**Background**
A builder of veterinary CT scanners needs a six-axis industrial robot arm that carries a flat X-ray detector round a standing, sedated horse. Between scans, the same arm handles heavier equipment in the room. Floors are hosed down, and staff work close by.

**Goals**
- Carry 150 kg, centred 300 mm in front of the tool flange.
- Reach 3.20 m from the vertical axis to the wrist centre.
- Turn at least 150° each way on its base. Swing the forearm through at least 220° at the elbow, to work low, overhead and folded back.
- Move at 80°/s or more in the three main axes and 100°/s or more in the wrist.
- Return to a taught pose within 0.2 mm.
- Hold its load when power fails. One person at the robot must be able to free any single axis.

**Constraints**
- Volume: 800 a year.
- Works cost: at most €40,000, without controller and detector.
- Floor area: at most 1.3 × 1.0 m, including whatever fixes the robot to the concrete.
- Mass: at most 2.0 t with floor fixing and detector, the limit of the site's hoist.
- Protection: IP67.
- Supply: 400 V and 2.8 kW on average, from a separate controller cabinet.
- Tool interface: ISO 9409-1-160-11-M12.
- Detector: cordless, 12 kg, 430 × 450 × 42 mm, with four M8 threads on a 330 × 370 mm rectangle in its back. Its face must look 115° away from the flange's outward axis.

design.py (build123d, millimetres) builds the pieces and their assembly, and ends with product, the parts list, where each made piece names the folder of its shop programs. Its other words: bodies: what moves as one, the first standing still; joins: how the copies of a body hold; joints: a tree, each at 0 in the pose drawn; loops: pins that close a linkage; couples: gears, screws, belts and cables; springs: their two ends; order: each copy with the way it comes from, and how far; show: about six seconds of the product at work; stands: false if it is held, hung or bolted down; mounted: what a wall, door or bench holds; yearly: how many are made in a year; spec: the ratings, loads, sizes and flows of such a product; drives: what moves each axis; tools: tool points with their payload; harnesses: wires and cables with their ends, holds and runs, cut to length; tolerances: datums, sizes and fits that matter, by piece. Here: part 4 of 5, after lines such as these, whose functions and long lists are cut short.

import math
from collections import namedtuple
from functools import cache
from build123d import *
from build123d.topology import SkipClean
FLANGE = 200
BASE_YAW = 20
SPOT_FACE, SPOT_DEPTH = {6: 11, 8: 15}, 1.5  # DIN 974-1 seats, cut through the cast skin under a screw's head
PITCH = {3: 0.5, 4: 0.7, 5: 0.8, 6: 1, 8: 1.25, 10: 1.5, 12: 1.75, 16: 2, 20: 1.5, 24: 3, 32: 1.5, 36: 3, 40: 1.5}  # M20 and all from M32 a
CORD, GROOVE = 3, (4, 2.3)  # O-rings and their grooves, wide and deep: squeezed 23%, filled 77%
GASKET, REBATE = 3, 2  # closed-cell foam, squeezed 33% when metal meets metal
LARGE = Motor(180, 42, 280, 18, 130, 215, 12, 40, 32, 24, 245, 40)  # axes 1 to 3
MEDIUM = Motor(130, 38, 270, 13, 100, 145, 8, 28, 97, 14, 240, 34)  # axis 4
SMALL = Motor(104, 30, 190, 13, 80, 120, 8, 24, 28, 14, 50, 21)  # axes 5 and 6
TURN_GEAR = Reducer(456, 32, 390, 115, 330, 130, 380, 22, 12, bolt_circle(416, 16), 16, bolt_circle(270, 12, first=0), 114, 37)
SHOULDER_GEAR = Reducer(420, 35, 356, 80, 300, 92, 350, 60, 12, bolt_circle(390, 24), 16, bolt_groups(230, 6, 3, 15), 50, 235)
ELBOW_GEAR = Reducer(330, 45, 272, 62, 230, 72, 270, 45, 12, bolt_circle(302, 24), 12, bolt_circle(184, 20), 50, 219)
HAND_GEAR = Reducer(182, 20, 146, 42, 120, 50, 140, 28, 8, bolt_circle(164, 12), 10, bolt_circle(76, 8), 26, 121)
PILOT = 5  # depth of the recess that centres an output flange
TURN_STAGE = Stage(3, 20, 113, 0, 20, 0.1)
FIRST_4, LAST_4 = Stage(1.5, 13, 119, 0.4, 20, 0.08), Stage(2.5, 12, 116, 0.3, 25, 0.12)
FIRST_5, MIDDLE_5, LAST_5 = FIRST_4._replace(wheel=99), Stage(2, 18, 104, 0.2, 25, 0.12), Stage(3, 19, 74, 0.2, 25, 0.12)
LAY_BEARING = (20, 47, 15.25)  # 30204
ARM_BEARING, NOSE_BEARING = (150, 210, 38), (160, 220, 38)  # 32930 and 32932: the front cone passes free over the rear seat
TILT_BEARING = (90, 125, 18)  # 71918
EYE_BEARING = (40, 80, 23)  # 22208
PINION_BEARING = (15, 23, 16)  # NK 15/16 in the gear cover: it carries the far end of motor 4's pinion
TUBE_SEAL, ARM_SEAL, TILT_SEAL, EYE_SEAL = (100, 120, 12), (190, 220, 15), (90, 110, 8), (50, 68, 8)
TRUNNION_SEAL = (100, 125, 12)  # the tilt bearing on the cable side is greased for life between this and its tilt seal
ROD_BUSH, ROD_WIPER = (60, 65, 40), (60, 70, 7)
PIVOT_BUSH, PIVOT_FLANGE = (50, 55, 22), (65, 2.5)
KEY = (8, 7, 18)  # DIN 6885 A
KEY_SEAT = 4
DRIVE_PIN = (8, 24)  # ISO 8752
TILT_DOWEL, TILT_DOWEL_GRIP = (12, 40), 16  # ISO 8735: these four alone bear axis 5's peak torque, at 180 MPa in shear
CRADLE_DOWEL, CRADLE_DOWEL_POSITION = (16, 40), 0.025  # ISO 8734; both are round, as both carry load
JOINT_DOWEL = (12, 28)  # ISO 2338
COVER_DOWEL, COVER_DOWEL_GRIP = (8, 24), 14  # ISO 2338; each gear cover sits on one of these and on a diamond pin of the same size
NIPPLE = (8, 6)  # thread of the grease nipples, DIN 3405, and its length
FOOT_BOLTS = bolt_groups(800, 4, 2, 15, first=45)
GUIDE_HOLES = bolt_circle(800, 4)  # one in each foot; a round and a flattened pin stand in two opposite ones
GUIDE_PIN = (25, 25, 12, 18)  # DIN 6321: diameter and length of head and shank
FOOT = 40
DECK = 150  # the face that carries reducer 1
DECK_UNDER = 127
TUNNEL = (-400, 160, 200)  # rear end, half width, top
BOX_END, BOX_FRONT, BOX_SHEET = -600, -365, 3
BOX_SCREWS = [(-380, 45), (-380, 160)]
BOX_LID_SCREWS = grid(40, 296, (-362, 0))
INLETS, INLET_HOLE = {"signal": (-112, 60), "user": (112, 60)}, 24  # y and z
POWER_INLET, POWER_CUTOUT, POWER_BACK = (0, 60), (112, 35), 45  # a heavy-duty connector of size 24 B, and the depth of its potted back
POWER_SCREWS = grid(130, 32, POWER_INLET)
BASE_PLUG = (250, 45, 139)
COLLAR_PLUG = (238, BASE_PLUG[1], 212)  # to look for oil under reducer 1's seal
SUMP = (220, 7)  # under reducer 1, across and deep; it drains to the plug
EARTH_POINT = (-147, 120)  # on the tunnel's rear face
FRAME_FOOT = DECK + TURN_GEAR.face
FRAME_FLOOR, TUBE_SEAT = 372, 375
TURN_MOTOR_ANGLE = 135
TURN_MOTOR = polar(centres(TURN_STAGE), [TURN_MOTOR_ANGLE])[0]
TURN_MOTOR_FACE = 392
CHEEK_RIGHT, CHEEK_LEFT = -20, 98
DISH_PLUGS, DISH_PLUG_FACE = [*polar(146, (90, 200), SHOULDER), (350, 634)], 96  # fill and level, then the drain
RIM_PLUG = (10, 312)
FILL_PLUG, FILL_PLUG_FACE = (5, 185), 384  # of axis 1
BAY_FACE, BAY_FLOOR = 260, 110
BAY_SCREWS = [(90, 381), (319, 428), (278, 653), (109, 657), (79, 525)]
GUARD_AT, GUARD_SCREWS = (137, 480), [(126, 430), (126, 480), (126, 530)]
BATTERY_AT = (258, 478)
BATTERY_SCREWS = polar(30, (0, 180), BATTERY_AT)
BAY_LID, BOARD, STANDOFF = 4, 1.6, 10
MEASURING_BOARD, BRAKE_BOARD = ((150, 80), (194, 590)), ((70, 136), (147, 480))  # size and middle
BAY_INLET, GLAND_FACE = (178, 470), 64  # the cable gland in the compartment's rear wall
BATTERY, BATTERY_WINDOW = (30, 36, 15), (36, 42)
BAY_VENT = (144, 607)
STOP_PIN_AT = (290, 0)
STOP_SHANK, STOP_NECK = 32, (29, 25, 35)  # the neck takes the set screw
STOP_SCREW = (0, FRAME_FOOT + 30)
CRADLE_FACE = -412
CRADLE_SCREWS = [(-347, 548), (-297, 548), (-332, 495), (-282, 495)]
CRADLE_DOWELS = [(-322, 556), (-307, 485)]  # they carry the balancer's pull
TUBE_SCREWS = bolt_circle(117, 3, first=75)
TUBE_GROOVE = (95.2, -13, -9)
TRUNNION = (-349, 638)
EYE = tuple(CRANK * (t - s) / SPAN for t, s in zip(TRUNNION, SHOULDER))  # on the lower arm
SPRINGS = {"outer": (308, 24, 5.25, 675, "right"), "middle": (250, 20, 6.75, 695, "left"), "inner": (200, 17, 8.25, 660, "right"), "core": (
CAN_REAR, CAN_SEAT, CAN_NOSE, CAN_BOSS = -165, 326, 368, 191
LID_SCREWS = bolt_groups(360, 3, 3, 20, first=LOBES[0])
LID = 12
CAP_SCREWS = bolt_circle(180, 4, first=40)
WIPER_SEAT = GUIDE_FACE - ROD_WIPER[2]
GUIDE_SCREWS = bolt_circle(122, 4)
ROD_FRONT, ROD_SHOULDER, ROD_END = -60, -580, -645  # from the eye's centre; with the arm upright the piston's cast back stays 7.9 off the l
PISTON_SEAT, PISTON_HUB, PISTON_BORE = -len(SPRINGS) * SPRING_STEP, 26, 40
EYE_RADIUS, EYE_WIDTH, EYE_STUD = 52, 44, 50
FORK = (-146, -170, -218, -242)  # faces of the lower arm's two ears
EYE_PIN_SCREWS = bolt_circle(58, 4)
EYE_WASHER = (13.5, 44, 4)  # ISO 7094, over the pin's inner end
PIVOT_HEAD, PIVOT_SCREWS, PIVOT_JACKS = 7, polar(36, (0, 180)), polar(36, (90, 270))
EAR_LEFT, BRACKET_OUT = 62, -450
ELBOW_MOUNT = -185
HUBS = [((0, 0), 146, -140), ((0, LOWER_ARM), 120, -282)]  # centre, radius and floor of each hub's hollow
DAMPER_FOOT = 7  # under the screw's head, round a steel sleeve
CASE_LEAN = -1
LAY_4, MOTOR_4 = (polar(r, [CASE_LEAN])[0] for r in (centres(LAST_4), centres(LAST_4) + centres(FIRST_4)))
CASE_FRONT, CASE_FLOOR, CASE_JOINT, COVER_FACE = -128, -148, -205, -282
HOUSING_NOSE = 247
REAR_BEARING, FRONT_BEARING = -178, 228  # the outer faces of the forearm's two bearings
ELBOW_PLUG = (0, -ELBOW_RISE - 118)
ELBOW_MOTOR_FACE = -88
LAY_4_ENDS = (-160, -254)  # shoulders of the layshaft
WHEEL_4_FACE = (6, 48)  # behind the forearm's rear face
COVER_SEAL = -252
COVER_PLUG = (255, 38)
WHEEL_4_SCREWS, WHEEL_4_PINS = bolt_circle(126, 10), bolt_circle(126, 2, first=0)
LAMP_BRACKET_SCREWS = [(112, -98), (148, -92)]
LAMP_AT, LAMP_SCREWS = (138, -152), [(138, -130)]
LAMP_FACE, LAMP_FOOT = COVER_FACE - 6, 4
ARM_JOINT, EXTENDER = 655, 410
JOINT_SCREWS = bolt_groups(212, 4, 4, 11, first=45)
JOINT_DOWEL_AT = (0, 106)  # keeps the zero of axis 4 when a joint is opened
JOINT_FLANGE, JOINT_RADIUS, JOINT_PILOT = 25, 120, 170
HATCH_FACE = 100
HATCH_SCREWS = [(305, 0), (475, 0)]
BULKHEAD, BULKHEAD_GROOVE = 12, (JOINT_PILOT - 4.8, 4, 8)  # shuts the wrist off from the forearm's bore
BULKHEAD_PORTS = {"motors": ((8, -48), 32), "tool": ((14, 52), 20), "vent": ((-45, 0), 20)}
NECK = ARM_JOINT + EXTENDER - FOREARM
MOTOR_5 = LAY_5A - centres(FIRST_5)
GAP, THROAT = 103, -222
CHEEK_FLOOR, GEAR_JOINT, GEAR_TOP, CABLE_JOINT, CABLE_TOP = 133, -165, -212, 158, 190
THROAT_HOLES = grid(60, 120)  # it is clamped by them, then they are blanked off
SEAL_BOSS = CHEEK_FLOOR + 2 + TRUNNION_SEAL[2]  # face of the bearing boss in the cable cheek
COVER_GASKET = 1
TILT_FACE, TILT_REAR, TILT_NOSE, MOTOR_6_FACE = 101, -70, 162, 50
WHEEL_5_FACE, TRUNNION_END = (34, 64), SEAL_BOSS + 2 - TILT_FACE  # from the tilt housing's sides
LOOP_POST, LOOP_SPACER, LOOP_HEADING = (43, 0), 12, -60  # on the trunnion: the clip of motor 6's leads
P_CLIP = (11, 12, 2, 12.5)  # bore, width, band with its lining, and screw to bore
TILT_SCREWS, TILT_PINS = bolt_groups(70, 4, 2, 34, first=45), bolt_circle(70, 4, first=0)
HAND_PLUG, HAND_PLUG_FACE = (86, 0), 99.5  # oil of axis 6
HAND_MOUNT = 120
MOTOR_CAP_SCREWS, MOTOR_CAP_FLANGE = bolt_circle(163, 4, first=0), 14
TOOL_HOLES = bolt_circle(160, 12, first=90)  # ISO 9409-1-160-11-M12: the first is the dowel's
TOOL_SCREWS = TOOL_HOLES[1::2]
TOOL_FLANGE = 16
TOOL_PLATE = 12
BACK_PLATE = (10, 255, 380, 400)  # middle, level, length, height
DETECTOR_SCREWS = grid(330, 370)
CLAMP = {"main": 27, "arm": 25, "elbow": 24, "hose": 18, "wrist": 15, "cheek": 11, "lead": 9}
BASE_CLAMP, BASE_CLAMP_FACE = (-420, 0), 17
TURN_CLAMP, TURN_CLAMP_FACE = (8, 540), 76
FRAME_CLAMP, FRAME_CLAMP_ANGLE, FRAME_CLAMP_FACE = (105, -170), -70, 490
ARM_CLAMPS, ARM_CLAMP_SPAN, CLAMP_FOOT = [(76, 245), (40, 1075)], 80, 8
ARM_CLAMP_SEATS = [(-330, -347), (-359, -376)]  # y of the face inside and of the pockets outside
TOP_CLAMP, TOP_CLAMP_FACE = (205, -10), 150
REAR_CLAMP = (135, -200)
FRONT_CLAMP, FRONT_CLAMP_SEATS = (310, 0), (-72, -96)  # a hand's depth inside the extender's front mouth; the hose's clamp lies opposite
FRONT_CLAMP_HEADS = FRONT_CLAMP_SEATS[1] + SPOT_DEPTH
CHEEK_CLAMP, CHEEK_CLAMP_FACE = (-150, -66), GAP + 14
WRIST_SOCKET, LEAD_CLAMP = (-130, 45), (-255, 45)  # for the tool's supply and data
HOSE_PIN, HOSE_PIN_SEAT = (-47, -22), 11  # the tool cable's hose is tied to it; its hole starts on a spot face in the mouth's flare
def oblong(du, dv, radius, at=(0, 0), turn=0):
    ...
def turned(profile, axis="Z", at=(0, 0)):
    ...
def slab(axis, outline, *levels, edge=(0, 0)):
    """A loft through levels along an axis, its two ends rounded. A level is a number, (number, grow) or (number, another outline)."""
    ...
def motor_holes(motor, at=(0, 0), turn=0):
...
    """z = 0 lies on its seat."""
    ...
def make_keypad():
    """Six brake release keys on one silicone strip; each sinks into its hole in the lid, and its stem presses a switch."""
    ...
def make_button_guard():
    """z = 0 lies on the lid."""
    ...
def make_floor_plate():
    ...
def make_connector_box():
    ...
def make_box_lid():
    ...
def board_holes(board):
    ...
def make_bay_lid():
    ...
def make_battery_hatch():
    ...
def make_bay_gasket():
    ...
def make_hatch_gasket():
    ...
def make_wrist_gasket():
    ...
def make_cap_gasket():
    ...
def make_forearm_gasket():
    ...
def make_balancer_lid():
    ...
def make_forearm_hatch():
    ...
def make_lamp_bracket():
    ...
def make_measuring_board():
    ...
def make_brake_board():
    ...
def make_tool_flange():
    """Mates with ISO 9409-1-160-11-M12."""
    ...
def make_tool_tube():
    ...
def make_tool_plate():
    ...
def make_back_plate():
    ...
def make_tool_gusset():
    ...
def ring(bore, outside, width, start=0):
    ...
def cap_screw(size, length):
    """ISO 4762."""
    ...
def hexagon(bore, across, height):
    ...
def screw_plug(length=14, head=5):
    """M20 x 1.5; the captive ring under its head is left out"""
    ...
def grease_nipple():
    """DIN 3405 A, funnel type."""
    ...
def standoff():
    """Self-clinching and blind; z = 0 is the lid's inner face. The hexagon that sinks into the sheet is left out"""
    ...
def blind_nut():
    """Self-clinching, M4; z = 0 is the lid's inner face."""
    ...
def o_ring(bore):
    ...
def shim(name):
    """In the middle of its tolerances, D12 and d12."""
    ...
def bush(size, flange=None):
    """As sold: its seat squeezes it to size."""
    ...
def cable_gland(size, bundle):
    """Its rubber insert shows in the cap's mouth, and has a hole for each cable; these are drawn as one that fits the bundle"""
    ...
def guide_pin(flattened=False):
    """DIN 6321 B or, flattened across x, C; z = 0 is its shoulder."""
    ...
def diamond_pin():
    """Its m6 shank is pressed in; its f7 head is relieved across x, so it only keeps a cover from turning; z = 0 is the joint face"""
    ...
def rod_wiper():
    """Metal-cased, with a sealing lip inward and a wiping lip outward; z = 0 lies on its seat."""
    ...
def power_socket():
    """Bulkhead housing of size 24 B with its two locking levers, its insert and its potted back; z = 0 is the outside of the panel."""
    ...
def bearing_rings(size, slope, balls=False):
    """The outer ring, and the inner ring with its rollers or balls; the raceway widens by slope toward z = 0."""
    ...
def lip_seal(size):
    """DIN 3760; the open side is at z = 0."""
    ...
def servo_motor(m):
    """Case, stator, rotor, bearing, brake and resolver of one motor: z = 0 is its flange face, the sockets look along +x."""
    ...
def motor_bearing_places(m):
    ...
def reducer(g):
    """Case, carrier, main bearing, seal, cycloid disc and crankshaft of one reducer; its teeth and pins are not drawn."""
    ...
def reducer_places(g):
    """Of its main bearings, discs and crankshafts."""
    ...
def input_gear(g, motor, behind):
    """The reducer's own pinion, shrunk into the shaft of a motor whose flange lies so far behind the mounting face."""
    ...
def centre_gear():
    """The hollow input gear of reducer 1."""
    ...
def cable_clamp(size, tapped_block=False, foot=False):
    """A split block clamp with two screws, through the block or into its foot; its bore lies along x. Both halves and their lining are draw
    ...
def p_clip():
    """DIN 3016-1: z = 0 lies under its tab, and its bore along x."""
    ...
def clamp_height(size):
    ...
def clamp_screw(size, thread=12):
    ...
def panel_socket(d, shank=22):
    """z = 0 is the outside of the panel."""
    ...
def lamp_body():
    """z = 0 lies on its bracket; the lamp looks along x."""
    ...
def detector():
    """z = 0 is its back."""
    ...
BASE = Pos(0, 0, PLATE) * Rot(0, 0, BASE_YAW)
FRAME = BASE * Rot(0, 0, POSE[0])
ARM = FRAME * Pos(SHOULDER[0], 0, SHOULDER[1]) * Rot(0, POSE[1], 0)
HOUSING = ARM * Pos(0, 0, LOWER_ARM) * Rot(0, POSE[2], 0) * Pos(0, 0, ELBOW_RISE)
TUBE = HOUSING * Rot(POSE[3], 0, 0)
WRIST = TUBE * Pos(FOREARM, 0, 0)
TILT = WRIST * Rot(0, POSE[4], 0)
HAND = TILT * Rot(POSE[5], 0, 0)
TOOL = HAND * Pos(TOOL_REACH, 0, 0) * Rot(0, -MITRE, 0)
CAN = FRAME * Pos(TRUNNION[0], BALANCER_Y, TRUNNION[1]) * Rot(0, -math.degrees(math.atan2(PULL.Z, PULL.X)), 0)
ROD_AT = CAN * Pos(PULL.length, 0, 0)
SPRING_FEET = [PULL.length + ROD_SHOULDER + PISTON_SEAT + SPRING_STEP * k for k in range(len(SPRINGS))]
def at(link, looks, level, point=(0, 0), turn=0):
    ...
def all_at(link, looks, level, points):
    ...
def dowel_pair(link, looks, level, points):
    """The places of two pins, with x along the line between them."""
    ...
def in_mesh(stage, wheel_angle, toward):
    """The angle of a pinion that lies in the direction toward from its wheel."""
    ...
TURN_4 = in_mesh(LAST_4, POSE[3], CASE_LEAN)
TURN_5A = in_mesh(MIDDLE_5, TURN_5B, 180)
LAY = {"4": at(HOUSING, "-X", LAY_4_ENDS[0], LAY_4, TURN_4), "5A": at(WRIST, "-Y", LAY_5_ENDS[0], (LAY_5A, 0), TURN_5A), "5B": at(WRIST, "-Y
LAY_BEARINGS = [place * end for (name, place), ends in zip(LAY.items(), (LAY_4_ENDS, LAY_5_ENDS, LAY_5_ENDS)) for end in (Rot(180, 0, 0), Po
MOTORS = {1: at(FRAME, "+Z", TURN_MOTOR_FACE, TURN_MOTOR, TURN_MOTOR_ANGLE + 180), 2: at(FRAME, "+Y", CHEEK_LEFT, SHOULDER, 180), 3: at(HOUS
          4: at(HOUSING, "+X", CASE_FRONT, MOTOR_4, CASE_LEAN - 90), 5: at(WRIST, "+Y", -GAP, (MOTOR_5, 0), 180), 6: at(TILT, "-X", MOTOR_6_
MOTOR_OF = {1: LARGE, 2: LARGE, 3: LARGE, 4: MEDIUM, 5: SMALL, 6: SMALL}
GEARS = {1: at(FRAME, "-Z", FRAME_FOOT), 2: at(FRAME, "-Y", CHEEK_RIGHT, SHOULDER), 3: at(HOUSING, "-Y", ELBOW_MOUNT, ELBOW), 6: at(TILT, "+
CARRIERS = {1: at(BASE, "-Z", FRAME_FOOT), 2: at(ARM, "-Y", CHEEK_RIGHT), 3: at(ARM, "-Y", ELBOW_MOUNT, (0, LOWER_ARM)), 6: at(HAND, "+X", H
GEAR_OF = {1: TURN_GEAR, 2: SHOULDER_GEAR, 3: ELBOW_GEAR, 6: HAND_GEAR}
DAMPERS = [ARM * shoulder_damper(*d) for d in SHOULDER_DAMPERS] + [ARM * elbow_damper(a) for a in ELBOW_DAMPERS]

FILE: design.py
CLAMPS = {"base": at(BASE, "+Z", BASE_CLAMP_FACE, BASE_CLAMP), "frame": at(FRAME, "+Z", FRAME_CLAMP_FACE, FRAME_CLAMP, FRAME_CLAMP_ANGLE),
          "low": at(ARM, "+Y", ARM_CLAMP_SEATS[0][0], ARM_CLAMPS[0], 90), "high": at(ARM, "+Y", ARM_CLAMP_SEATS[1][0], ARM_CLAMPS[1], 90),
          "top": at(HOUSING, "+Z", TOP_CLAMP_FACE, TOP_CLAMP, 90), "rear": at(HOUSING, "-X", LAMP_FACE, REAR_CLAMP),
          "front": at(TUBE * Pos(ARM_JOINT, 0, 0), "+Z", FRONT_CLAMP_SEATS[0], FRONT_CLAMP), "hose": at(TUBE * Pos(ARM_JOINT, 0, 0), "-Z", -FRONT_CLAMP_SEATS[0], FRONT_CLAMP),
          "turn": at(FRAME, "-X", TURN_CLAMP_FACE, TURN_CLAMP, 90), "cheek": at(WRIST, "+Y", CHEEK_CLAMP_FACE, CHEEK_CLAMP), "lead": at(WRIST, "+Y", CHEEK_CLAMP_FACE, LEAD_CLAMP)}
LID_OUTSIDE, BOARD_LEVEL = BAY_FACE + BAY_LID, BAY_FACE - STANDOFF
BOARD_POSTS = board_holes(MEASURING_BOARD) + board_holes(BRAKE_BOARD)
TILT_SIDES = [("-Y", -1), ("+Y", 1)]
IN_GROOVE = Pos(0, 0, GROOVE[1] - CORD / 2)
EARTH = at(BASE, "-X", TUNNEL[0], EARTH_POINT)
GLAND = at(FRAME, "-X", GLAND_FACE, BAY_INLET)
PORTS = {name: at(WRIST, "-X", NECK + PILOT, port) for name, (port, _) in BULKHEAD_PORTS.items()}
GUIDE_PINS = [at(BASE, "+Z", 0, p, 45) for p in GUIDE_HOLES[::2]]
ROUND_DOWELS, DIAMOND_PINS = zip(dowel_pair(HOUSING, "-X", CASE_JOINT, COVER_DOWELS), dowel_pair(WRIST, "-Y", GEAR_JOINT, GEAR_DOWELS))
LOOP_CLIP = at(TILT, "+Y", TILT_FACE + TRUNNION_END + LOOP_SPACER, LOOP_POST, LOOP_HEADING + 180)
PIVOTS = [at(FRAME, "+Y", EAR_LEFT, TRUNNION), at(FRAME, "-Y", BRACKET_OUT, TRUNNION)]
NIPPLES = [place * Pos(0, 0, PIVOT_HEAD) for place in PIVOTS] + [ROD_AT * EYE_PORT]


def over_clamp(name, size):
    return all_at(CLAMPS[name], "+Z", 2 * clamp_height(size), clamp_holes(size, (0, 0)))


# every ISO 4762 screw: thread, length, body, finish and places
# From M8 to M16 they are class 12.9. All go in with thread locker, which also seals those whose hole goes through.
WHITE, BLACK, STEEL = "#ecebee paint", "#26262a paint", "blackened steel"
SCREWS = {
    "Foot bolt": (24, 80, "base", STEEL, all_at(BASE, "+Z", FOOT + 4, FOOT_BOLTS)),
    "Box screw": (6, 12, "base", WHITE, all_at(BASE, "+Y", TUNNEL[1] + BOX_SHEET, BOX_SCREWS) + all_at(BASE, "-Y", -TUNNEL[1] - BOX_SHEET, BOX_SCREWS)),
    "Box lid screw": (6, 12, "base", WHITE, all_at(BASE, "+Z", TUNNEL[2] + BOX_SHEET, BOX_LID_SCREWS)),
    "Power socket screw": (4, 8, "base", "zinc steel", all_at(BASE, "-X", BOX_END - 4, POWER_SCREWS)),
    "Base clamp screw": (*clamp_screw("main"), "base", STEEL, over_clamp("base", "main")),
    "Earth screw": (6, 12, "base", "zinc steel", [EARTH * Pos(0, 0, 1.7)]),  # over its toothed washer and the wire's ring
    "Carrier 1 screw": (16, 50, "base", STEEL, all_at(BASE, "-Z", DECK_UNDER, TURN_GEAR.out_holes)),
    "Reducer 1 screw": (12, 50, "frame", STEEL, all_at(GEARS[1], "+Z", TURN_GEAR.thick, TURN_GEAR.case_holes)),
    "Cable tube screw": (6, 25, "frame", STEEL, all_at(FRAME, "+Z", TUBE_SEAT + 8, TUBE_SCREWS)),
    "Turn clamp screw": (*clamp_screw("main"), "frame", STEEL, over_clamp("turn", "main")),
    "Frame clamp screw": (*clamp_screw("arm"), "frame", STEEL, over_clamp("frame", "arm")),
    "Reducer 2 screw": (12, 55, "frame", WHITE, all_at(GEARS[2], "+Z", SHOULDER_GEAR.thick, SHOULDER_GEAR.case_holes)),
    "Cradle screw": (16, 50, "frame", WHITE, all_at(FRAME, "-Y", CRADLE_FACE - 28, CRADLE_SCREWS)),
    "Pivot screw": (6, 16, "frame", WHITE, [p for place in PIVOTS for p in all_at(place, "+Z", PIVOT_HEAD, PIVOT_SCREWS)]),
    "Bay lid screw": (6, 16, "frame", WHITE, all_at(FRAME, "+Y", LID_OUTSIDE, BAY_SCREWS)),
    "Guard screw": (4, 20, "frame", "zinc steel", all_at(FRAME, "+Y", LID_OUTSIDE + 10, GUARD_SCREWS)),
    "Battery hatch screw": (4, 12, "frame", WHITE, all_at(FRAME, "+Y", LID_OUTSIDE + BAY_LID, BATTERY_SCREWS)),
    "Board screw": (3, 6, "frame", "zinc steel", all_at(FRAME, "-Y", BOARD_LEVEL - BOARD, BOARD_POSTS)),
    "Carrier 2 screw": (16, 55, "lower arm", WHITE, all_at(ARM, "-Y", HUBS[0][2], SHOULDER_GEAR.out_holes)),
    "Carrier 3 screw": (12, 45, "lower arm", WHITE, all_at(ARM, "-Y", HUBS[1][2], moved(ELBOW_GEAR.out_holes, HUBS[1][0]))),
    "Damper screw": (8, 20, "lower arm", STEEL, [place * Pos(0, 0, DAMPER_FOOT) for place in DAMPERS]),
    "Eye pin screw": (6, 16, "lower arm", WHITE, all_at(ARM, "-Y", FORK[3] - 8, moved(EYE_PIN_SCREWS, EYE))),
    "Eye washer screw": (12, 16, "lower arm", WHITE, [at(ARM, "+Y", FORK[0] + EYE_WASHER[2], EYE)]),
    "Arm clamp screw": (6, 25, "lower arm", WHITE, [p for spot, (_, y) in zip(ARM_CLAMPS, ARM_CLAMP_SEATS) for p in all_at(ARM, "-Y", y, foot_holes(spot))]),
    "Balancer lid screw": (12, 35, "balancer", WHITE, all_at(CAN, "-X", CAN_REAR - LID, LID_SCREWS)),
    "Balancer cap screw": (10, 16, "balancer", WHITE, all_at(at(CAN, "-X", CAN_REAR - LID), "+Z", 5, CAP_SCREWS)),
    "Guide screw": (10, 25, "balancer", WHITE, all_at(CAN, "+X", CAN_NOSE + 7, GUIDE_SCREWS)),
    "Reducer 3 screw": (12, 65, "arm housing", WHITE, all_at(GEARS[3], "+Z", ELBOW_GEAR.thick, ELBOW_GEAR.case_holes)),
    "Gear cover screw": (8, 40, "arm housing", WHITE, all_at(HOUSING, "-X", -232, COVER_SCREWS)),
    "Lamp bracket screw": (6, 16, "arm housing", "zinc steel", all_at(HOUSING, "-X", LAMP_FACE, LAMP_BRACKET_SCREWS)),
    "Lamp screw": (6, 10, "arm housing", "zinc steel", all_at(HOUSING, "-X", LAMP_FACE - LAMP_FOOT, LAMP_SCREWS)),
    "Top clamp screw": (*clamp_screw("elbow"), "arm housing", STEEL, over_clamp("top", "elbow")),
    "Rear clamp screw": (*clamp_screw("wrist", 9), "arm housing", STEEL, over_clamp("rear", "wrist")),
    "Forearm wheel screw": (10, 55, "forearm", STEEL, all_at(TUBE, "-X", REAR_BEARING - WHEEL_4_FACE[1] + 11, WHEEL_4_SCREWS)),
    "Hatch screw": (6, 16, "forearm", BLACK, [p for looks, s in TILT_SIDES for p in all_at(TUBE, looks, s * (HATCH_FACE + COVER_GASKET + BAY_LID), HATCH_SCREWS)]),
    "Extender screw": (12, 45, "forearm", BLACK, all_at(TUBE, "-X", ARM_JOINT - JOINT_FLANGE, JOINT_SCREWS)),
    "Front clamp screw": (6, 35, "forearm", BLACK, [p for name, size in (("front", "wrist"), ("hose", "hose"))
                                                    for p in all_at(CLAMPS[name], "-Z", FRONT_CLAMP_HEADS - FRONT_CLAMP_SEATS[0], clamp_holes(size, (0, 0)))]),
    "Wrist screw": (12, 50, "forearm", BLACK, all_at(WRIST, "-X", NECK - JOINT_FLANGE, JOINT_SCREWS)),
    "Wrist cover screw": (8, 35, "forearm", BLACK, all_at(WRIST, "-Y", GEAR_JOINT - 16, GEAR_SCREWS)),
    "Cable cover screw": (6, 25, "forearm", BLACK, all_at(WRIST, "+Y", CABLE_JOINT + 15, CABLE_SCREWS)),
    "Cheek clamp screw": (*clamp_screw("cheek"), "forearm", STEEL, over_clamp("cheek", "cheek")),
    "Lead clamp screw": (*clamp_screw("lead", 13), "forearm", STEEL, over_clamp("lead", "lead")),
    "Blanking screw": (8, 12, "forearm", BLACK, all_at(WRIST, "+X", THROAT - SPOT_DEPTH, THROAT_HOLES)),
    "Tilt wheel screw": (10, 70, "tilt housing", STEEL, all_at(TILT, "-Y", -TILT_FACE - WHEEL_5_FACE[1] + 11, TILT_SCREWS)),
    "Trunnion screw": (10, 50, "tilt housing", STEEL, all_at(TILT, "+Y", TILT_FACE + TRUNNION_END - 11, TILT_SCREWS)),
    "Loop clip screw": (5, 25, "tilt housing", STEEL, [LOOP_CLIP * Pos(0, 0, P_CLIP[2])]),
    "Motor cap screw": (6, 25, "tilt housing", BLACK, all_at(TILT, "-X", TILT_REAR - COVER_GASKET - MOTOR_CAP_FLANGE + SPOT_DEPTH, MOTOR_CAP_SCREWS)),
    "Reducer 6 screw": (8, 35, "tilt housing", STEEL, all_at(GEARS[6], "+Z", HAND_GEAR.thick, HAND_GEAR.case_holes)),
    "Tool disc screw": (10, 25, "hand", STEEL, all_at(HAND, "+X", FLANGE - 19, HAND_GEAR.out_holes)),
    "Tool screw": (12, 30, "hand", STEEL, all_at(HAND, "+X", FLANGE + TOOL_FLANGE, TOOL_SCREWS)),
    "Detector screw": (8, 25, "hand", STEEL, all_at(TOOL, "-Z", BACK_PLATE[1], moved(DETECTOR_SCREWS, (BACK_PLATE[0], 0)))),
}
MOTOR_BODY = {1: "frame", 2: "frame", 3: "arm housing", 4: "arm housing", 5: "forearm", 6: "tilt housing"}
SCREWS |= {f"Motor {k} screw": (m.screw, 35 if m is LARGE else 25, MOTOR_BODY[k], WHITE if k < 5 else STEEL, all_at(MOTORS[k], "+Z", m.flange, motor_holes(m))) for k, m in MOTOR_OF.items()}
OIL_PLUGS = [*[("base", at(BASE, "+X", x, (y, z))) for x, y, z in (BASE_PLUG, COLLAR_PLUG)], ("frame", at(FRAME, "+Y", 272, RIM_PLUG)), ("frame", at(FRAME, "+Z", FILL_PLUG_FACE, FILL_PLUG)),
             ("frame", at(FRAME, "+Y", DISH_PLUG_FACE, DISH_PLUGS[2])), ("arm housing", at(HOUSING, "+Y", -76, ELBOW_PLUG)), *[("forearm", p) for p in all_at(WRIST, "-Y", GEAR_TOP, GEAR_PLUGS)]]
FILLER_PLUGS = [*[("frame", p) for p in all_at(FRAME, "+Y", DISH_PLUG_FACE, DISH_PLUGS[:2])], ("arm housing", at(HOUSING, "-X", COVER_FACE - 3, COVER_PLUG))]  # painted with their castings
PLUGS = {"Oil plug": OIL_PLUGS, "Filler plug": FILLER_PLUGS}


def screws(name):
    size, length, _, _, places = SCREWS[name]
    screw = cap_screw(size, length)
    return [place * screw for place in places]


if __name__ == "__main__":
    large, medium, small = (servo_motor(m) for m in (LARGE, MEDIUM, SMALL))
    gear = {k: reducer(g) for k, g in GEAR_OF.items()}
    within = {k: reducer_places(g) for k, g in GEAR_OF.items()}
    lay_rings, arm_rings, tilt_rings, eye_rings = bearing_rings(LAY_BEARING, 1), bearing_rings(ARM_BEARING, 4), bearing_rings(TILT_BEARING, 1, balls=True), bearing_rings(EYE_BEARING, 0)
    nose_rings, hatch_gasket = bearing_rings(NOSE_BEARING, 4), make_forearm_gasket()
    tilt_bearings = [at(WRIST, "+Y", -CHEEK_FLOOR), at(WRIST, "-Y", CHEEK_FLOOR)]
    damper, pivot_pin, eye_sleeve, hatch, gusset = make_damper(), make_pivot_pin(), make_eye_sleeve(), make_forearm_hatch(), make_tool_gusset()
    key = slab("X", [(0, s * (KEY[2] - KEY[0]) / 2, KEY[0] / 2) for s in (-1, 1)], 0, KEY[1])
    pivot_bush, drive_pin = bush(PIVOT_BUSH, PIVOT_FLANGE), ring(DRIVE_PIN[0] - 3, *DRIVE_PIN, -DRIVE_PIN[1] / 2)
    plug, post, nut, nipple, diamond = screw_plug(), standoff(), blind_nut(), grease_nipple(), diamond_pin()

    assembly = Compound(children=[
        Rot(0, 0, BASE_YAW) * make_floor_plate(),  # Floor plate-1
        GUIDE_PINS[0] * guide_pin(),  # Round guide pin-1
        GUIDE_PINS[1] * guide_pin(flattened=True),  # Flat guide pin-1
        BASE * make_base(),  # Base-1
        *[place * ring(25, 44, 4) for place in all_at(BASE, "+Z", FOOT, FOOT_BOLTS)],  # Foot washer
        BASE * make_connector_box(),  # Connector box-1
        BASE * make_box_lid(),  # Box lid-1
        at(BASE, "-X", BOX_END, POWER_INLET) * power_socket(),  # Power socket-1
        *[at(BASE, "-X", BOX_END, p) * panel_socket(INLET_HOLE) for p in INLETS.values()],  # Signal socket
        *[at(BASE, "+X", BOX_END + BOX_SHEET, p) * hexagon(INLET_HOLE, 32, 5) for p in INLETS.values()],  # Signal socket nut
        *[place * lip_seal(TUBE_SEAL) for place in (at(BASE, "-Z", DECK - SUMP[1]), at(HOUSING, "-X", COVER_SEAL))],  # Tube seal
        *[place * plug for _, place in OIL_PLUGS],  # Oil plug
        *[place * plug for _, place in FILLER_PLUGS],  # Filler plug
        at(TILT, "+Z", HAND_PLUG_FACE, HAND_PLUG) * ring(0, 10, 10, -10),  # Hand oil plug-1
        EARTH * ring(6.4, 11, 0.7),  # Earth washer-1
        FRAME * make_frame(),  # Frame-1
        at(FRAME, "+Z", TUBE_SEAT) * make_cable_tube(),  # Cable tube-1
        at(FRAME, "+Z", TUBE_SEAT + sum(TUBE_GROOVE[1:]) / 2) * o_ring(int(TUBE_GROOVE[0])),  # Tube O-ring-1
        at(FRAME, "+Z", FRAME_FOOT, STOP_PIN_AT) * make_stop_pin(),  # Stop pin-1
        at(FRAME, "+X", STOP_PIN_AT[0] + STOP_NECK[0] / 2 + 16, STOP_SCREW) * ring(0, 8, 16, -16),  # Stop pin screw-1
        FRAME * make_cradle_bracket(),  # Cradle bracket-1
        *[place * ring(0, CRADLE_DOWEL[0] + 0.015, CRADLE_DOWEL[1], -CRADLE_DOWEL[1] / 2) for place in all_at(FRAME, "-Y", CRADLE_FACE, CRADLE_DOWELS)],  # Cradle dowel
        *[place * pivot_pin for place in PIVOTS],  # Pivot pin
        *[place * nipple for place in NIPPLES],  # Grease nipple
        GLAND * cable_gland(40, 22.5),  # Cable gland-1
        FRAME * make_bay_gasket(),  # Bay gasket-1
        FRAME * make_bay_lid(),  # Bay lid-1
        *[place * nut for place in all_at(FRAME, "-Y", BAY_FACE, GUARD_SCREWS + BATTERY_SCREWS)],  # Blind nut
        at(FRAME, "-Y", LID_OUTSIDE) * make_keypad(),  # Keypad-1
        at(FRAME, "-Y", LID_OUTSIDE) * make_button_guard(),  # Button guard-1
        at(FRAME, "+Y", LID_OUTSIDE, BAY_VENT) * screw_plug(6, 10),  # Bay vent-1
        FRAME * make_battery_hatch(),  # Battery hatch-1
        FRAME * make_hatch_gasket(),  # Hatch gasket-1
        at(FRAME, "-Y", LID_OUTSIDE + REBATE, BATTERY_AT) * slab("Z", oblong(*BATTERY[:2], 4), 0, BATTERY[2]),  # Battery-1
        *[place * post for place in all_at(FRAME, "-Y", BAY_FACE, BOARD_POSTS)],  # Standoff
        at(FRAME, "-Y", BOARD_LEVEL, MEASURING_BOARD[1]) * make_measuring_board(),  # Measuring board-1
        at(FRAME, "-Y", BOARD_LEVEL, BRAKE_BOARD[1]) * make_brake_board(),  # Brake board-1
        *[MOTORS[k] * large[0] for k in (1, 2, 3)],  # Large motor case
        *[MOTORS[k] * large[1] for k in (1, 2, 3)],  # Large motor stator
        *[MOTORS[k] * large[2] for k in (1, 2, 3)],  # Large motor rotor
        *[MOTORS[k] * place * large[3] for k in (1, 2, 3) for place in motor_bearing_places(LARGE)],  # Large motor bearing
        *[MOTORS[k] * large[4] for k in (1, 2, 3)],  # Large motor brake
        *[MOTORS[k] * large[5] for k in (1, 2, 3)],  # Large motor resolver
        MOTORS[4] * medium[0],  # Medium motor case-1
        MOTORS[4] * medium[1],  # Medium motor stator-1
        MOTORS[4] * medium[2],  # Medium motor rotor-1
        *[MOTORS[4] * place * medium[3] for place in motor_bearing_places(MEDIUM)],  # Medium motor bearing
        MOTORS[4] * medium[4],  # Medium motor brake-1
        MOTORS[4] * medium[5],  # Medium motor resolver-1
        *[MOTORS[k] * small[0] for k in (5, 6)],  # Small motor case
        *[MOTORS[k] * small[1] for k in (5, 6)],  # Small motor stator
        *[MOTORS[k] * small[2] for k in (5, 6)],  # Small motor rotor
        *[MOTORS[k] * place * small[3] for k in (5, 6) for place in motor_bearing_places(SMALL)],  # Small motor bearing
        *[MOTORS[k] * small[4] for k in (5, 6)],  # Small motor brake
        *[MOTORS[k] * small[5] for k in (5, 6)],  # Small motor resolver
        *[MOTORS[k] * IN_GROOVE * o_ring(LARGE.spigot + 4) for k in (1, 2, 3)],  # Large motor O-ring
        MOTORS[4] * IN_GROOVE * o_ring(MEDIUM.spigot + 4),  # Medium motor O-ring-1
        *[MOTORS[k] * IN_GROOVE * o_ring(SMALL.spigot + 4) for k in (5, 6)],  # Small motor O-ring
        GEARS[1] * gear[1][0],  # Reducer 1 case-1
        CARRIERS[1] * gear[1][1],  # Reducer 1 carrier-1
        *[GEARS[1] * place * gear[1][2] for place in within[1][0]],  # Reducer 1 main bearing
        GEARS[1] * gear[1][3],  # Reducer 1 seal-1
        GEARS[1] * IN_GROOVE * o_ring(GEAR_OF[1].spigot + 4),  # Reducer 1 O-ring-1
        *[CARRIERS[1] * place * gear[1][4] for place in within[1][1]],  # Reducer 1 disc
        *[CARRIERS[1] * place * gear[1][5] for place in within[1][2]],  # Reducer 1 crankshaft
        GEARS[2] * gear[2][0],  # Reducer 2 case-1
        CARRIERS[2] * gear[2][1],  # Reducer 2 carrier-1
        *[GEARS[2] * place * gear[2][2] for place in within[2][0]],  # Reducer 2 main bearing
        GEARS[2] * gear[2][3],  # Reducer 2 seal-1
        GEARS[2] * IN_GROOVE * o_ring(GEAR_OF[2].spigot + 4),  # Reducer 2 O-ring-1
        *[CARRIERS[2] * place * gear[2][4] for place in within[2][1]],  # Reducer 2 disc
        *[CARRIERS[2] * place * gear[2][5] for place in within[2][2]],  # Reducer 2 crankshaft
        GEARS[3] * gear[3][0],  # Reducer 3 case-1
        CARRIERS[3] * gear[3][1],  # Reducer 3 carrier-1
        *[GEARS[3] * place * gear[3][2] for place in within[3][0]],  # Reducer 3 main bearing
        GEARS[3] * gear[3][3],  # Reducer 3 seal-1
        GEARS[3] * IN_GROOVE * o_ring(GEAR_OF[3].spigot + 4),  # Reducer 3 O-ring-1
        *[CARRIERS[3] * place * gear[3][4] for place in within[3][1]],  # Reducer 3 disc
        *[CARRIERS[3] * place * gear[3][5] for place in within[3][2]],  # Reducer 3 crankshaft
        GEARS[6] * gear[6][0],  # Reducer 6 case-1
        CARRIERS[6] * gear[6][1],  # Reducer 6 carrier-1
        *[GEARS[6] * place * gear[6][2] for place in within[6][0]],  # Reducer 6 main bearing
        GEARS[6] * gear[6][3],  # Reducer 6 seal-1
        GEARS[6] * IN_GROOVE * o_ring(GEAR_OF[6].spigot + 4),  # Reducer 6 O-ring-1
        *[CARRIERS[6] * place * gear[6][4] for place in within[6][1]],  # Reducer 6 disc
        *[CARRIERS[6] * place * gear[6][5] for place in within[6][2]],  # Reducer 6 crankshaft
        CARRIERS[1] * Pos(0, 0, TURN_GEAR.face) * IN_GROOVE.inverse() * o_ring(SUMP[0] + 10),  # Carrier O-ring-1
        GEARS[1] * centre_gear(),  # Reducer 1 input gear-1
        GEARS[2] * input_gear(SHOULDER_GEAR, LARGE, CHEEK_LEFT - CHEEK_RIGHT),  # Reducer 2 input gear-1
        GEARS[3] * input_gear(ELBOW_GEAR, LARGE, ELBOW_MOTOR_FACE - ELBOW_MOUNT),  # Reducer 3 input gear-1
        GEARS[6] * input_gear(HAND_GEAR, SMALL, HAND_MOUNT - MOTOR_6_FACE),  # Reducer 6 input gear-1
        at(FRAME, "-Z", TURN_MOTOR_FACE - LARGE.reach, TURN_MOTOR, in_mesh(TURN_STAGE, 0, TURN_MOTOR_ANGLE)) * make_turn_pinion(),  # Turn pinion-1
        ARM * make_lower_arm(),  # Lower arm-1
        *[place * damper for place in DAMPERS],  # Damper
        *[place * ring(8.2, 10, DAMPER_FOOT) for place in DAMPERS],  # Damper sleeve
        at(ARM, "-Y", FORK[3], EYE) * make_eye_pin(),  # Eye pin-1
        at(ARM, "+Y", FORK[0], EYE) * ring(*EYE_WASHER),  # Eye washer-1
        CAN * make_balancer_housing(),  # Balancer housing-1
        CAN * make_balancer_lid(),  # Balancer lid-1
        at(CAN, "-X", CAN_REAR - LID) * make_balancer_cap(),  # Balancer cap-1
        at(CAN, "+X", CAN_NOSE) * make_rod_guide(),  # Rod guide-1
        *[at(CAN, "+X", CAN_NOSE + x) * bush(ROD_BUSH) for x in (-158, WIPER_SEAT - ROD_BUSH[2] - 2)],  # Rod bush
        at(CAN, "+X", CAN_NOSE + WIPER_SEAT) * rod_wiper(),  # Rod wiper-1
        *[at(CAN, looks, s * CAN_BOSS) * pivot_bush for looks, s in TILT_SIDES],  # Pivot bush
        at(CAN, "+X", SPRING_FEET[0]) * make_outer_spring(),  # Outer spring-1
        at(CAN, "+X", SPRING_FEET[1]) * make_middle_spring(),  # Middle spring-1
        at(CAN, "+X", SPRING_FEET[2]) * make_inner_spring(),  # Inner spring-1
        at(CAN, "+X", SPRING_FEET[3]) * make_core_spring(),  # Core spring-1
        at(ROD_AT, "+X", 0) * make_piston_rod(),  # Piston rod-1
        at(ROD_AT, "+X", ROD_SHOULDER) * make_piston(),  # Piston-1
        at(ROD_AT, "-X", ROD_SHOULDER - PISTON_HUB) * hexagon(36, 55, 31),  # Piston nut-1
        ROD_AT * make_rod_eye(),  # Rod eye-1
        at(ROD_AT, "+Y", -EYE_WIDTH / 2) * make_eye_ring(),  # Eye ring-1
        at(ROD_AT, "+Y", -EYE_BEARING[2] / 2) * eye_rings[0],  # Eye bearing outer ring-1
        at(ROD_AT, "+Y", -EYE_BEARING[2] / 2) * eye_rings[1],  # Eye bearing inner ring-1
        *[at(ROD_AT, looks, s * EYE_BEARING[2] / 2) * eye_sleeve for looks, s in TILT_SIDES],  # Eye sleeve
        *[at(ROD_AT, looks, s * 13) * lip_seal(EYE_SEAL) for looks, s in TILT_SIDES],  # Eye seal
        HOUSING * make_arm_housing(),  # Arm housing-1
        HOUSING * make_gear_cover(),  # Gear cover-1
        at(HOUSING, "-X", COVER_FACE) * make_cable_mouth(),  # Cable mouth-1
        HOUSING * make_lamp_bracket(),  # Lamp bracket-1
        at(HOUSING, "-X", LAMP_FACE, LAMP_AT) * lamp_body(),  # Lamp-1
        at(HOUSING, "-X", LAMP_FACE, LAMP_AT) * turned([(0, 42), (9.5, 42), (9.5, 62, 7), (0, 62)], "X", (0, 13)),  # Lamp lens-1
        at(HOUSING, "+X", REAR_BEARING) * arm_rings[0],  # Forearm bearing outer ring-1
        at(HOUSING, "+X", REAR_BEARING) * arm_rings[1],  # Forearm bearing inner ring-1
        at(HOUSING, "-X", FRONT_BEARING) * nose_rings[0],  # Nose bearing outer ring-1
        at(HOUSING, "-X", FRONT_BEARING) * nose_rings[1],  # Nose bearing inner ring-1
        at(HOUSING, "+X", HOUSING_NOSE - ARM_SEAL[2] - 1) * lip_seal(ARM_SEAL),  # Forearm seal-1
        *[place * lay_rings[0] for place in LAY_BEARINGS],  # Layshaft bearing outer ring
        *[place * lay_rings[1] for place in LAY_BEARINGS],  # Layshaft bearing inner ring
        *[place * Pos(0, 0, LAY_BEARING[2]) * shim("Layshaft") for place in LAY_BEARINGS[1::2]],  # Layshaft shim
        *[LAY[k] * Pos(d / 2 - KEY_SEAT, 0, (start + end) / 2) * key for k, (d, start, end) in LAY_SEATS.items()],  # Key
        LAY["4"] * make_layshaft_4(),  # Layshaft 4-1
        LAY["4"] * make_first_wheel_4(),  # First wheel 4-1
        at(HOUSING, "-X", CASE_FRONT - MEDIUM.reach, MOTOR_4, in_mesh(FIRST_4, TURN_4, CASE_LEAN)) * make_forearm_pinion(),  # Forearm pinion-1
        at(HOUSING, "-X", LAY_4_ENDS[1], MOTOR_4) * ring(PINION_BEARING[0] + 0.03, *PINION_BEARING[1:]),  # Pinion bearing-1

        at(TUBE, "-X", REAR_BEARING) * make_forearm_wheel(),  # Forearm wheel-1
        at(TUBE, "-X", REAR_BEARING) * shim("Forearm"),  # Forearm shim-1
        *[place * drive_pin for place in all_at(TUBE, "-X", REAR_BEARING, WHEEL_4_PINS)],  # Drive pin
        TUBE * make_forearm(),  # Forearm-1
        *[TUBE * Rot(a, 0, 0) * hatch for a in (180, 0)],  # Forearm hatch
        *[TUBE * Rot(a, 0, 0) * hatch_gasket for a in (180, 0)],  # Forearm gasket
        TUBE * Pos(ARM_JOINT, 0, 0) * make_extender(),  # Extender-1
        *[at(TUBE, "+X", x - JOINT_DOWEL[1] / 2, JOINT_DOWEL_AT) * ring(0, *JOINT_DOWEL) for x in (ARM_JOINT, ARM_JOINT + EXTENDER)],  # Joint dowel
        at(WRIST, "+X", NECK + PILOT) * make_wrist_bulkhead(),  # Wrist bulkhead-1
        at(WRIST, "+X", NECK + PILOT + BULKHEAD / 2) * o_ring(int(BULKHEAD_GROOVE[0])),  # Bulkhead O-ring-1
        PORTS["motors"] * cable_gland(32, CLAMP["wrist"]),  # Wrist gland-1
        PORTS["tool"] * cable_gland(20, CLAMP["lead"]),  # Tool gland-1
        PORTS["vent"] * screw_plug(6, 10),  # Wrist vent-1
        WRIST * make_wrist_body(),  # Wrist body-1
        WRIST * make_wrist_gear_cover(),  # Wrist gear cover-1
        WRIST * make_wrist_cable_cover(),  # Wrist cable cover-1
        WRIST * make_wrist_gasket(),  # Wrist gasket-1
        at(WRIST, "-Y", -GAP - SMALL.reach, (MOTOR_5, 0), in_mesh(FIRST_5, TURN_5A, 180)) * make_wrist_pinion(),  # Wrist pinion-1
        LAY["5A"] * make_layshaft_5a(),  # Layshaft 5A-1
        LAY["5A"] * make_first_wheel_5(),  # First wheel 5-1
        LAY["5B"] * make_layshaft_5b(),  # Layshaft 5B-1
        LAY["5B"] * make_middle_wheel_5(),  # Middle wheel 5-1
        *[place * tilt_rings[0] for place in tilt_bearings],  # Tilt bearing outer ring
        *[place * tilt_rings[1] for place in tilt_bearings],  # Tilt bearing inner ring
        *[place * Pos(0, 0, TILT_BEARING[2] + 2) * lip_seal(TILT_SEAL) for place in tilt_bearings],  # Tilt seal
        at(WRIST, "+Y", SEAL_BOSS - TRUNNION_SEAL[2]) * lip_seal(TRUNNION_SEAL),  # Trunnion seal-1
        *[place * Pos(0, 0, -COVER_DOWEL_GRIP) * ring(0, *COVER_DOWEL) for place in ROUND_DOWELS],  # Cover dowel
        *[place * diamond for place in DIAMOND_PINS],  # Cover diamond pin
        TILT * make_tilt_housing(),  # Tilt housing-1
        at(TILT, "-Y", -TILT_FACE) * make_tilt_wheel(),  # Tilt wheel-1
        *[place * ring(0, TILT_DOWEL[0] + 0.015, TILT_DOWEL[1], -TILT_DOWEL_GRIP) for place in all_at(TILT, "-Y", -TILT_FACE, TILT_PINS)],  # Tilt dowel
        at(TILT, "+Y", TILT_FACE) * make_tilt_trunnion(),  # Tilt trunnion-1
        at(TILT, "+Y", CHEEK_FLOOR) * shim("Tilt"),  # Tilt shim-1
        LOOP_CLIP * ring(5.3, 10, LOOP_SPACER, -LOOP_SPACER),  # Loop spacer-1
        LOOP_CLIP * p_clip(),  # Loop clip-1
        at(TILT, "-X", TILT_REAR) * make_cap_gasket(),  # Cap gasket-1
        at(TILT, "-X", TILT_REAR - COVER_GASKET) * make_motor_cap(),  # Motor cap-1
        at(HAND, "+X", 0) * make_tool_disc(),  # Tool disc-1
        at(HAND, "+X", FLANGE - 14, TOOL_HOLES[0]) * ring(0, 12, 28),  # Tool dowel-1
        at(HAND, "+X", FLANGE) * make_tool_flange(),  # Tool flange-1
        at(HAND, "+X", FLANGE + TOOL_FLANGE) * make_tool_tube(),  # Tool tube-1
        TOOL * make_tool_plate(),  # Tool plate-1
        TOOL * make_back_plate(),  # Back plate-1
        *[TOOL * Pos(0, y, 0) * gusset for y in (-150, 150)],  # Tool gusset
        at(TOOL, "+Z", BACK_PLATE[1] + TOOL_PLATE, (BACK_PLATE[0], 0)) * detector(),  # Detector-1
        CLAMPS["base"] * cable_clamp("main"),  # Base clamp-1
        CLAMPS["turn"] * cable_clamp("main"),  # Turn clamp-1
        CLAMPS["frame"] * cable_clamp("arm"),  # Frame clamp-1
        CLAMPS["low"] * cable_clamp("arm", foot=True),  # Low arm clamp-1
        CLAMPS["high"] * cable_clamp("elbow", foot=True),  # High arm clamp-1
        CLAMPS["top"] * cable_clamp("elbow"),  # Top clamp-1
        CLAMPS["rear"] * cable_clamp("wrist"),  # Rear clamp-1
        CLAMPS["front"] * cable_clamp("wrist", tapped_block=True),  # Forearm clamp-1
        CLAMPS["cheek"] * cable_clamp("cheek"),  # Cheek clamp-1
        CLAMPS["hose"] * cable_clamp("hose", tapped_block=True),  # Hose clamp-1
        CLAMPS["lead"] * cable_clamp("lead"),  # Lead clamp-1
        at(HOUSING, "-X", COVER_FACE - 2, HOSE_PIN) * turned([(0, 0), (2.5, 0), (2.5, 30), (4.5, 30), (4.5, 33, 2.5), (0, 33)]),  # Hose pin-1
        at(WRIST, "+Y", CABLE_TOP, WRIST_SOCKET) * panel_socket(20, 6),  # Wrist socket-1
        *screws("Foot bolt"),  # Foot bolt
        *screws("Box screw"),  # Box screw
        *screws("Box lid screw"),  # Box lid screw
        *screws("Power socket screw"),  # Power socket screw
        *screws("Base clamp screw"),  # Base clamp screw
        *screws("Earth screw"),  # Earth screw
        *screws("Carrier 1 screw"),  # Carrier 1 screw
        *screws("Reducer 1 screw"),  # Reducer 1 screw
        *screws("Cable tube screw"),  # Cable tube screw
        *screws("Turn clamp screw"),  # Turn clamp screw
        *screws("Frame clamp screw"),  # Frame clamp screw
        *screws("Reducer 2 screw"),  # Reducer 2 screw
        *screws("Cradle screw"),  # Cradle screw
        *screws("Pivot screw"),  # Pivot screw
        *screws("Bay lid screw"),  # Bay lid screw
        *screws("Guard screw"),  # Guard screw
        *screws("Battery hatch screw"),  # Battery hatch screw
        *screws("Board screw"),  # Board screw
        *screws("Carrier 2 screw"),  # Carrier 2 screw
        *screws("Carrier 3 screw"),  # Carrier 3 screw
        *screws("Damper screw"),  # Damper screw
        *screws("Eye pin screw"),  # Eye pin screw
        *screws("Eye washer screw"),  # Eye washer screw
        *screws("Arm clamp screw"),  # Arm clamp screw
        *screws("Balancer lid screw"),  # Balancer lid screw
        *screws("Balancer cap screw"),  # Balancer cap screw
        *screws("Guide screw"),  # Guide screw
        *screws("Reducer 3 screw"),  # Reducer 3 screw
        *screws("Gear cover screw"),  # Gear cover screw
        *screws("Lamp bracket screw"),  # Lamp bracket screw
        *screws("Lamp screw"),  # Lamp screw
        *screws("Top clamp screw"),  # Top clamp screw
        *screws("Rear clamp screw"),  # Rear clamp screw
        *screws("Forearm wheel screw"),  # Forearm wheel screw
        *screws("Hatch screw"),  # Hatch screw
        *screws("Extender screw"),  # Extender screw
        *screws("Front clamp screw"),  # Front clamp screw
        *screws("Wrist screw"),  # Wrist screw
        *screws("Wrist cover screw"),  # Wrist cover screw
        *screws("Cable cover screw"),  # Cable cover screw
        *screws("Cheek clamp screw"),  # Cheek clamp screw
        *screws("Lead clamp screw"),  # Lead clamp screw
        *screws("Blanking screw"),  # Blanking screw
        *screws("Tilt wheel screw"),  # Tilt wheel screw
        *screws("Trunnion screw"),  # Trunnion screw
        *screws("Loop clip screw"),  # Loop clip screw
        *screws("Motor cap screw"),  # Motor cap screw
        *screws("Reducer 6 screw"),  # Reducer 6 screw
        *screws("Tool disc screw"),  # Tool disc screw
        *screws("Tool screw"),  # Tool screw
        *screws("Detector screw"),  # Detector screw
        *screws("Motor 1 screw"),  # Motor 1 screw
        *screws("Motor 2 screw"),  # Motor 2 screw
        *screws("Motor 3 screw"),  # Motor 3 screw
        *screws("Motor 4 screw"),  # Motor 4 screw
        *screws("Motor 5 screw"),  # Motor 5 screw
        *screws("Motor 6 screw"),  # Motor 6 screw
    ])


# ======== the product


def copies(name, *numbers):
    return [f"{name}-{k}" for k in numbers]


def every(name):
    return copies(name, *range(1, len(SCREWS[name][4]) + 1))


def spot(link, x=0, y=0, z=0):
    return [round(c, 3) for c in (link * Pos(x, y, z)).position]


def way(link, x=0, y=0, z=0):
    return [round(c, 6) for c in (link * Pos(x, y, z)).position - link.position]


def made(material, finish, *names):
    return {name: {"folder": name.lower().replace(" ", "_"), "material": material, "finish": finish} for name in names}


def unit(name, grams, finish="ground steel", material="bearing steel 100Cr6", threads=None):
    return {"bought": name, "grams": grams, "finish": finish, "material": material} | ({"threads": threads} if threads else {})


def thread(d, start, end, points=((0, 0),), male=False, pitch=None):
    return [{"male": male, "d": d, "pitch": pitch or PITCH[d], "from": [*p, start], "to": [*p, end]} for p in points]


IRON, LIGHT, SHEET, MILD, GEAR_STEEL, TOUGH = "ductile iron", "aluminium A356", "aluminium 5052-H32", "mild steel S235", "case-hardening steel 16MnCr5", "alloy steel 42CrMo4"
COILS = [f"{name.title()} spring" for name in SPRINGS]
pieces = (made(IRON, WHITE, "Base", "Frame", "Lower arm", "Arm housing", "Balancer housing", "Cradle bracket", "Rod eye", "Rod guide")
          | made(IRON, BLACK, "Forearm", "Extender", "Tilt housing") | made(IRON, "cast iron", "Piston")
          | made(LIGHT, WHITE, "Gear cover") | made(LIGHT, BLACK, "Wrist body", "Wrist gear cover", "Wrist cable cover", "Motor cap")
          | made(MILD, BLACK, "Floor plate") | made(MILD, WHITE, "Connector box", "Box lid", "Balancer lid", "Lamp bracket")
          | made(SHEET, WHITE, "Bay lid", "Battery hatch") | made(SHEET, BLACK, "Forearm hatch")
          | made("aluminium 6061-T6", WHITE, "Balancer cap", "Cable mouth") | made("aluminium 6061-T6", BLACK, "Tool flange", "Tool tube", "Tool plate", "Back plate", "Tool gusset")
          | made(GEAR_STEEL, "ground steel", "Turn pinion", "Forearm pinion", "Wrist pinion", "Layshaft 4", "Layshaft 5A", "Layshaft 5B", "First wheel 4", "First wheel 5", "Middle wheel 5", "Forearm wheel", "Tilt wheel")
          | made(TOUGH, WHITE, "Stop pin", "Pivot pin", "Eye pin") | made(TOUGH, STEEL, "Tool disc", "Tilt trunnion", "Eye sleeve", "Eye ring", "Cable tube")
          | made(TOUGH, "chrome", "Piston rod") | made("aluminium 6061-T6", "aluminium", "Wrist bulkhead")
          | made("spring steel", STEEL, *COILS) | made("foam", "black rubber", "Bay gasket", "Hatch gasket") | made("rubber NBR", "black rubber", "Wrist gasket", "Cap gasket", "Forearm gasket")
          | made("TPU", "#dedbd6 plastic", "Damper") | made("silicone", "black rubber", "Keypad") | made("PA6", "black plastic", "Button guard")
          | made("FR4", "green plastic", "Measuring board", "Brake board"))
pieces["Piston rod"]["threads"] = thread(36, ROD_FRONT, ROD_FRONT - EYE_STUD - 3) + thread(36, ROD_END, ROD_SHOULDER - 28, male=True)
pieces["Rod eye"]["threads"] = [{"male": True, "d": 36, "pitch": PITCH[36], "from": [ROD_FRONT - 8, 0, 0], "to": [ROD_FRONT - EYE_STUD, 0, 0]}]
pieces |= {name: {"bought": f"ISO4762 M{size}x{length}", "finish": finish} for name, (size, length, _, finish, _) in SCREWS.items()}
pieces |= {
    "Foot bolt": unit("socket cap screw M24 x 80, class 8.8", 400, STEEL, "bolt steel 23MnB4", thread(24, 0, -80, male=True)),
    "Foot washer": {"bought": "ISO7089 M24", "finish": STEEL},
    "Stop pin screw": {"bought": "ISO4026 M8x16"},
    "Hand oil plug": {"bought": "ISO4026 M10x10", "finish": STEEL},  # with thread sealant
    "Earth washer": unit("toothed lock washer M6, DIN 6798 A", 0.4, "zinc steel", "spring steel"),
    "Cover dowel": {"bought": "ISO2338 {}x{}".format(*COVER_DOWEL)},
    "Cover diamond pin": unit("hardened diamond locating pin, straight, {} m6 x {}, head f7".format(*COVER_DOWEL), 8),
    "Cradle dowel": unit("hardened dowel pin {} m6 x {}, steel, ISO 8734".format(*CRADLE_DOWEL), 63),
    "Tilt dowel": unit("hardened dowel pin {} m6 x {} with pulling thread, steel, ISO 8735".format(*TILT_DOWEL), 33),
    "Round guide pin": unit("hardened locating pin DIN 6321 B, {} g6 x {}".format(*GUIDE_PIN), 110),
    "Flat guide pin": unit("hardened locating pin DIN 6321 C, flattened, {} g6 x {}".format(*GUIDE_PIN), 75),
    "Pinion bearing": unit("needle roller bearing NK 15/16, {} x {} x {}".format(*PINION_BEARING), 22),
    "Eye washer": unit("large steel washer M12, ISO 7094, {} x {} x {}".format(*EYE_WASHER), 43, WHITE, MILD),
    "Rod wiper": unit("double-lip rod wiper seal {} x {} x {}, metal-cased, NBR".format(*ROD_WIPER), 20, "black rubber", "rubber NBR"),
    "Drive pin": unit("slotted spring pin ISO 8752 {} x {}, heavy duty, 42.76 kN".format(*DRIVE_PIN), 6, STEEL, "spring steel"),
    "Damper sleeve": unit(f"steel spacer sleeve 8.2 x 10 x {DAMPER_FOOT}", 1.4, "zinc steel", "steel C45"),
    "Grease nipple": unit("grease nipple DIN 3405 A, M8 x 1.25", 3, "zinc steel", "free-cutting steel 11SMnPb30", thread(NIPPLE[0], 0, -NIPPLE[1], male=True)),
    "Hose pin": unit("round-head grooved pin ISO 8746 5 x 30", 6, "zinc steel", "cold-heading steel C10C"),
    "Loop spacer": unit(f"steel spacer sleeve 5.3 x 10 x {LOOP_SPACER}", 5, "zinc steel", "steel C45"),
    "Loop clip": unit("rubber-lined P-clip DIN 3016-1, {} x {}".format(*P_CLIP), 5, "zinc steel", "steel DC01"),
    "Joint dowel": {"bought": "ISO2338 {}x{}".format(*JOINT_DOWEL)},
    "Tool dowel": {"bought": "ISO2338 12x28"},
    "Piston nut": unit("hexagon nut ISO 8673 M36 x 3, class 10, with thread locker", 390, STEEL, TOUGH, thread(36, 0, 31)),
    "Key": unit("parallel key DIN6885 A 8 x 7 x 18", 7, material="steel C45"),
    "Oil plug": unit("oil plug M20 x 1.5 with captive FKM ring", 55, STEEL, MILD, thread(20, 0, -14, male=True)),
    "Filler plug": unit("oil filler plug M20 x 1.5 with captive FKM ring", 55, WHITE, MILD, thread(20, 0, -14, male=True)),
    "Wrist socket": unit("bulkhead signal connector, 8 poles, 30 V 2 A, IP67 with potted back, M20 shell", 40, STEEL, "zinc", thread(20, 0, -6, male=True)),
    "Bay vent": unit("membrane vent plug M20 x 1.5, IP67", 8, "black plastic", "PA6", thread(20, 0, -6, male=True)),
    "Wrist vent": unit("membrane vent plug M20 x 1.5, IP68", 8, "black plastic", "PA6", thread(20, 0, -6, male=True)),
    "Standoff": unit(f"blind self-clinching standoff M3 x {BAY_LID + STANDOFF}", 2, "zinc steel", "steel C45", thread(3, STANDOFF, 3)),
    "Blind nut": unit("blind self-clinching nut M4", 3, "zinc steel", "steel C45", thread(4, -1.4, 8)),
    "Power socket": unit("heavy-duty modular connector, bulkhead housing size 24 B, IP67 with potted back: 3 modules of 4 poles, 40 A 830 V, 3 of 6 poles, 16 A 500 V, and PE", 620, "grey paint", "aluminium A380"),
    "Signal socket": unit("bulkhead signal connector, 12 poles, 60 V 8 A, IP67 with potted back, M24 shell", 70, "zinc steel", "zinc", thread(24, 0, -22, male=True, pitch=1.5)),
    "Signal socket nut": unit("panel nut M24 x 1.5", 15, "zinc steel", "brass C360", thread(24, 0, 5, pitch=1.5)),
    "Battery": unit("lithium backup battery pack 7.2 V 1.6 Ah, primary cells with fuse and diode", 30, "blue plastic", "PVC"),
    "Lamp": unit("motors-on signal lamp, LED, amber, 24 V 1 W", 60, "zinc steel", "aluminium 6061-T6"),
    "Lamp lens": unit("motors-on signal lamp, LED, amber, 24 V 1 W", 6, "#ffa21e plastic", "PC"),
    "Detector": unit("cordless flat-panel X-ray detector, 43 cm", 12000, BLACK, "aluminium 6061-T6", thread(8, 0, 16, DETECTOR_SCREWS)),
    "Rod bush": unit("wrapped bronze bush 60 x 65 x 40, PTFE-lined, runs dry", 170, "bronze", "phosphor bronze"),
    "Pivot bush": unit("flanged wrapped bronze bush 50 x 55 x 22, flange 65", 100, "bronze", "phosphor bronze"),
}
for name, size, grams in (("Tube seal", TUBE_SEAL, 60), ("Forearm seal", ARM_SEAL, 210), ("Tilt seal", TILT_SEAL, 45), ("Trunnion seal", TRUNNION_SEAL, 75), ("Eye seal", EYE_SEAL, 22)):
    pieces[name] = unit("rotary shaft seal {} x {} x {}, FKM".format(*size), grams, "black rubber", "rubber FKM")
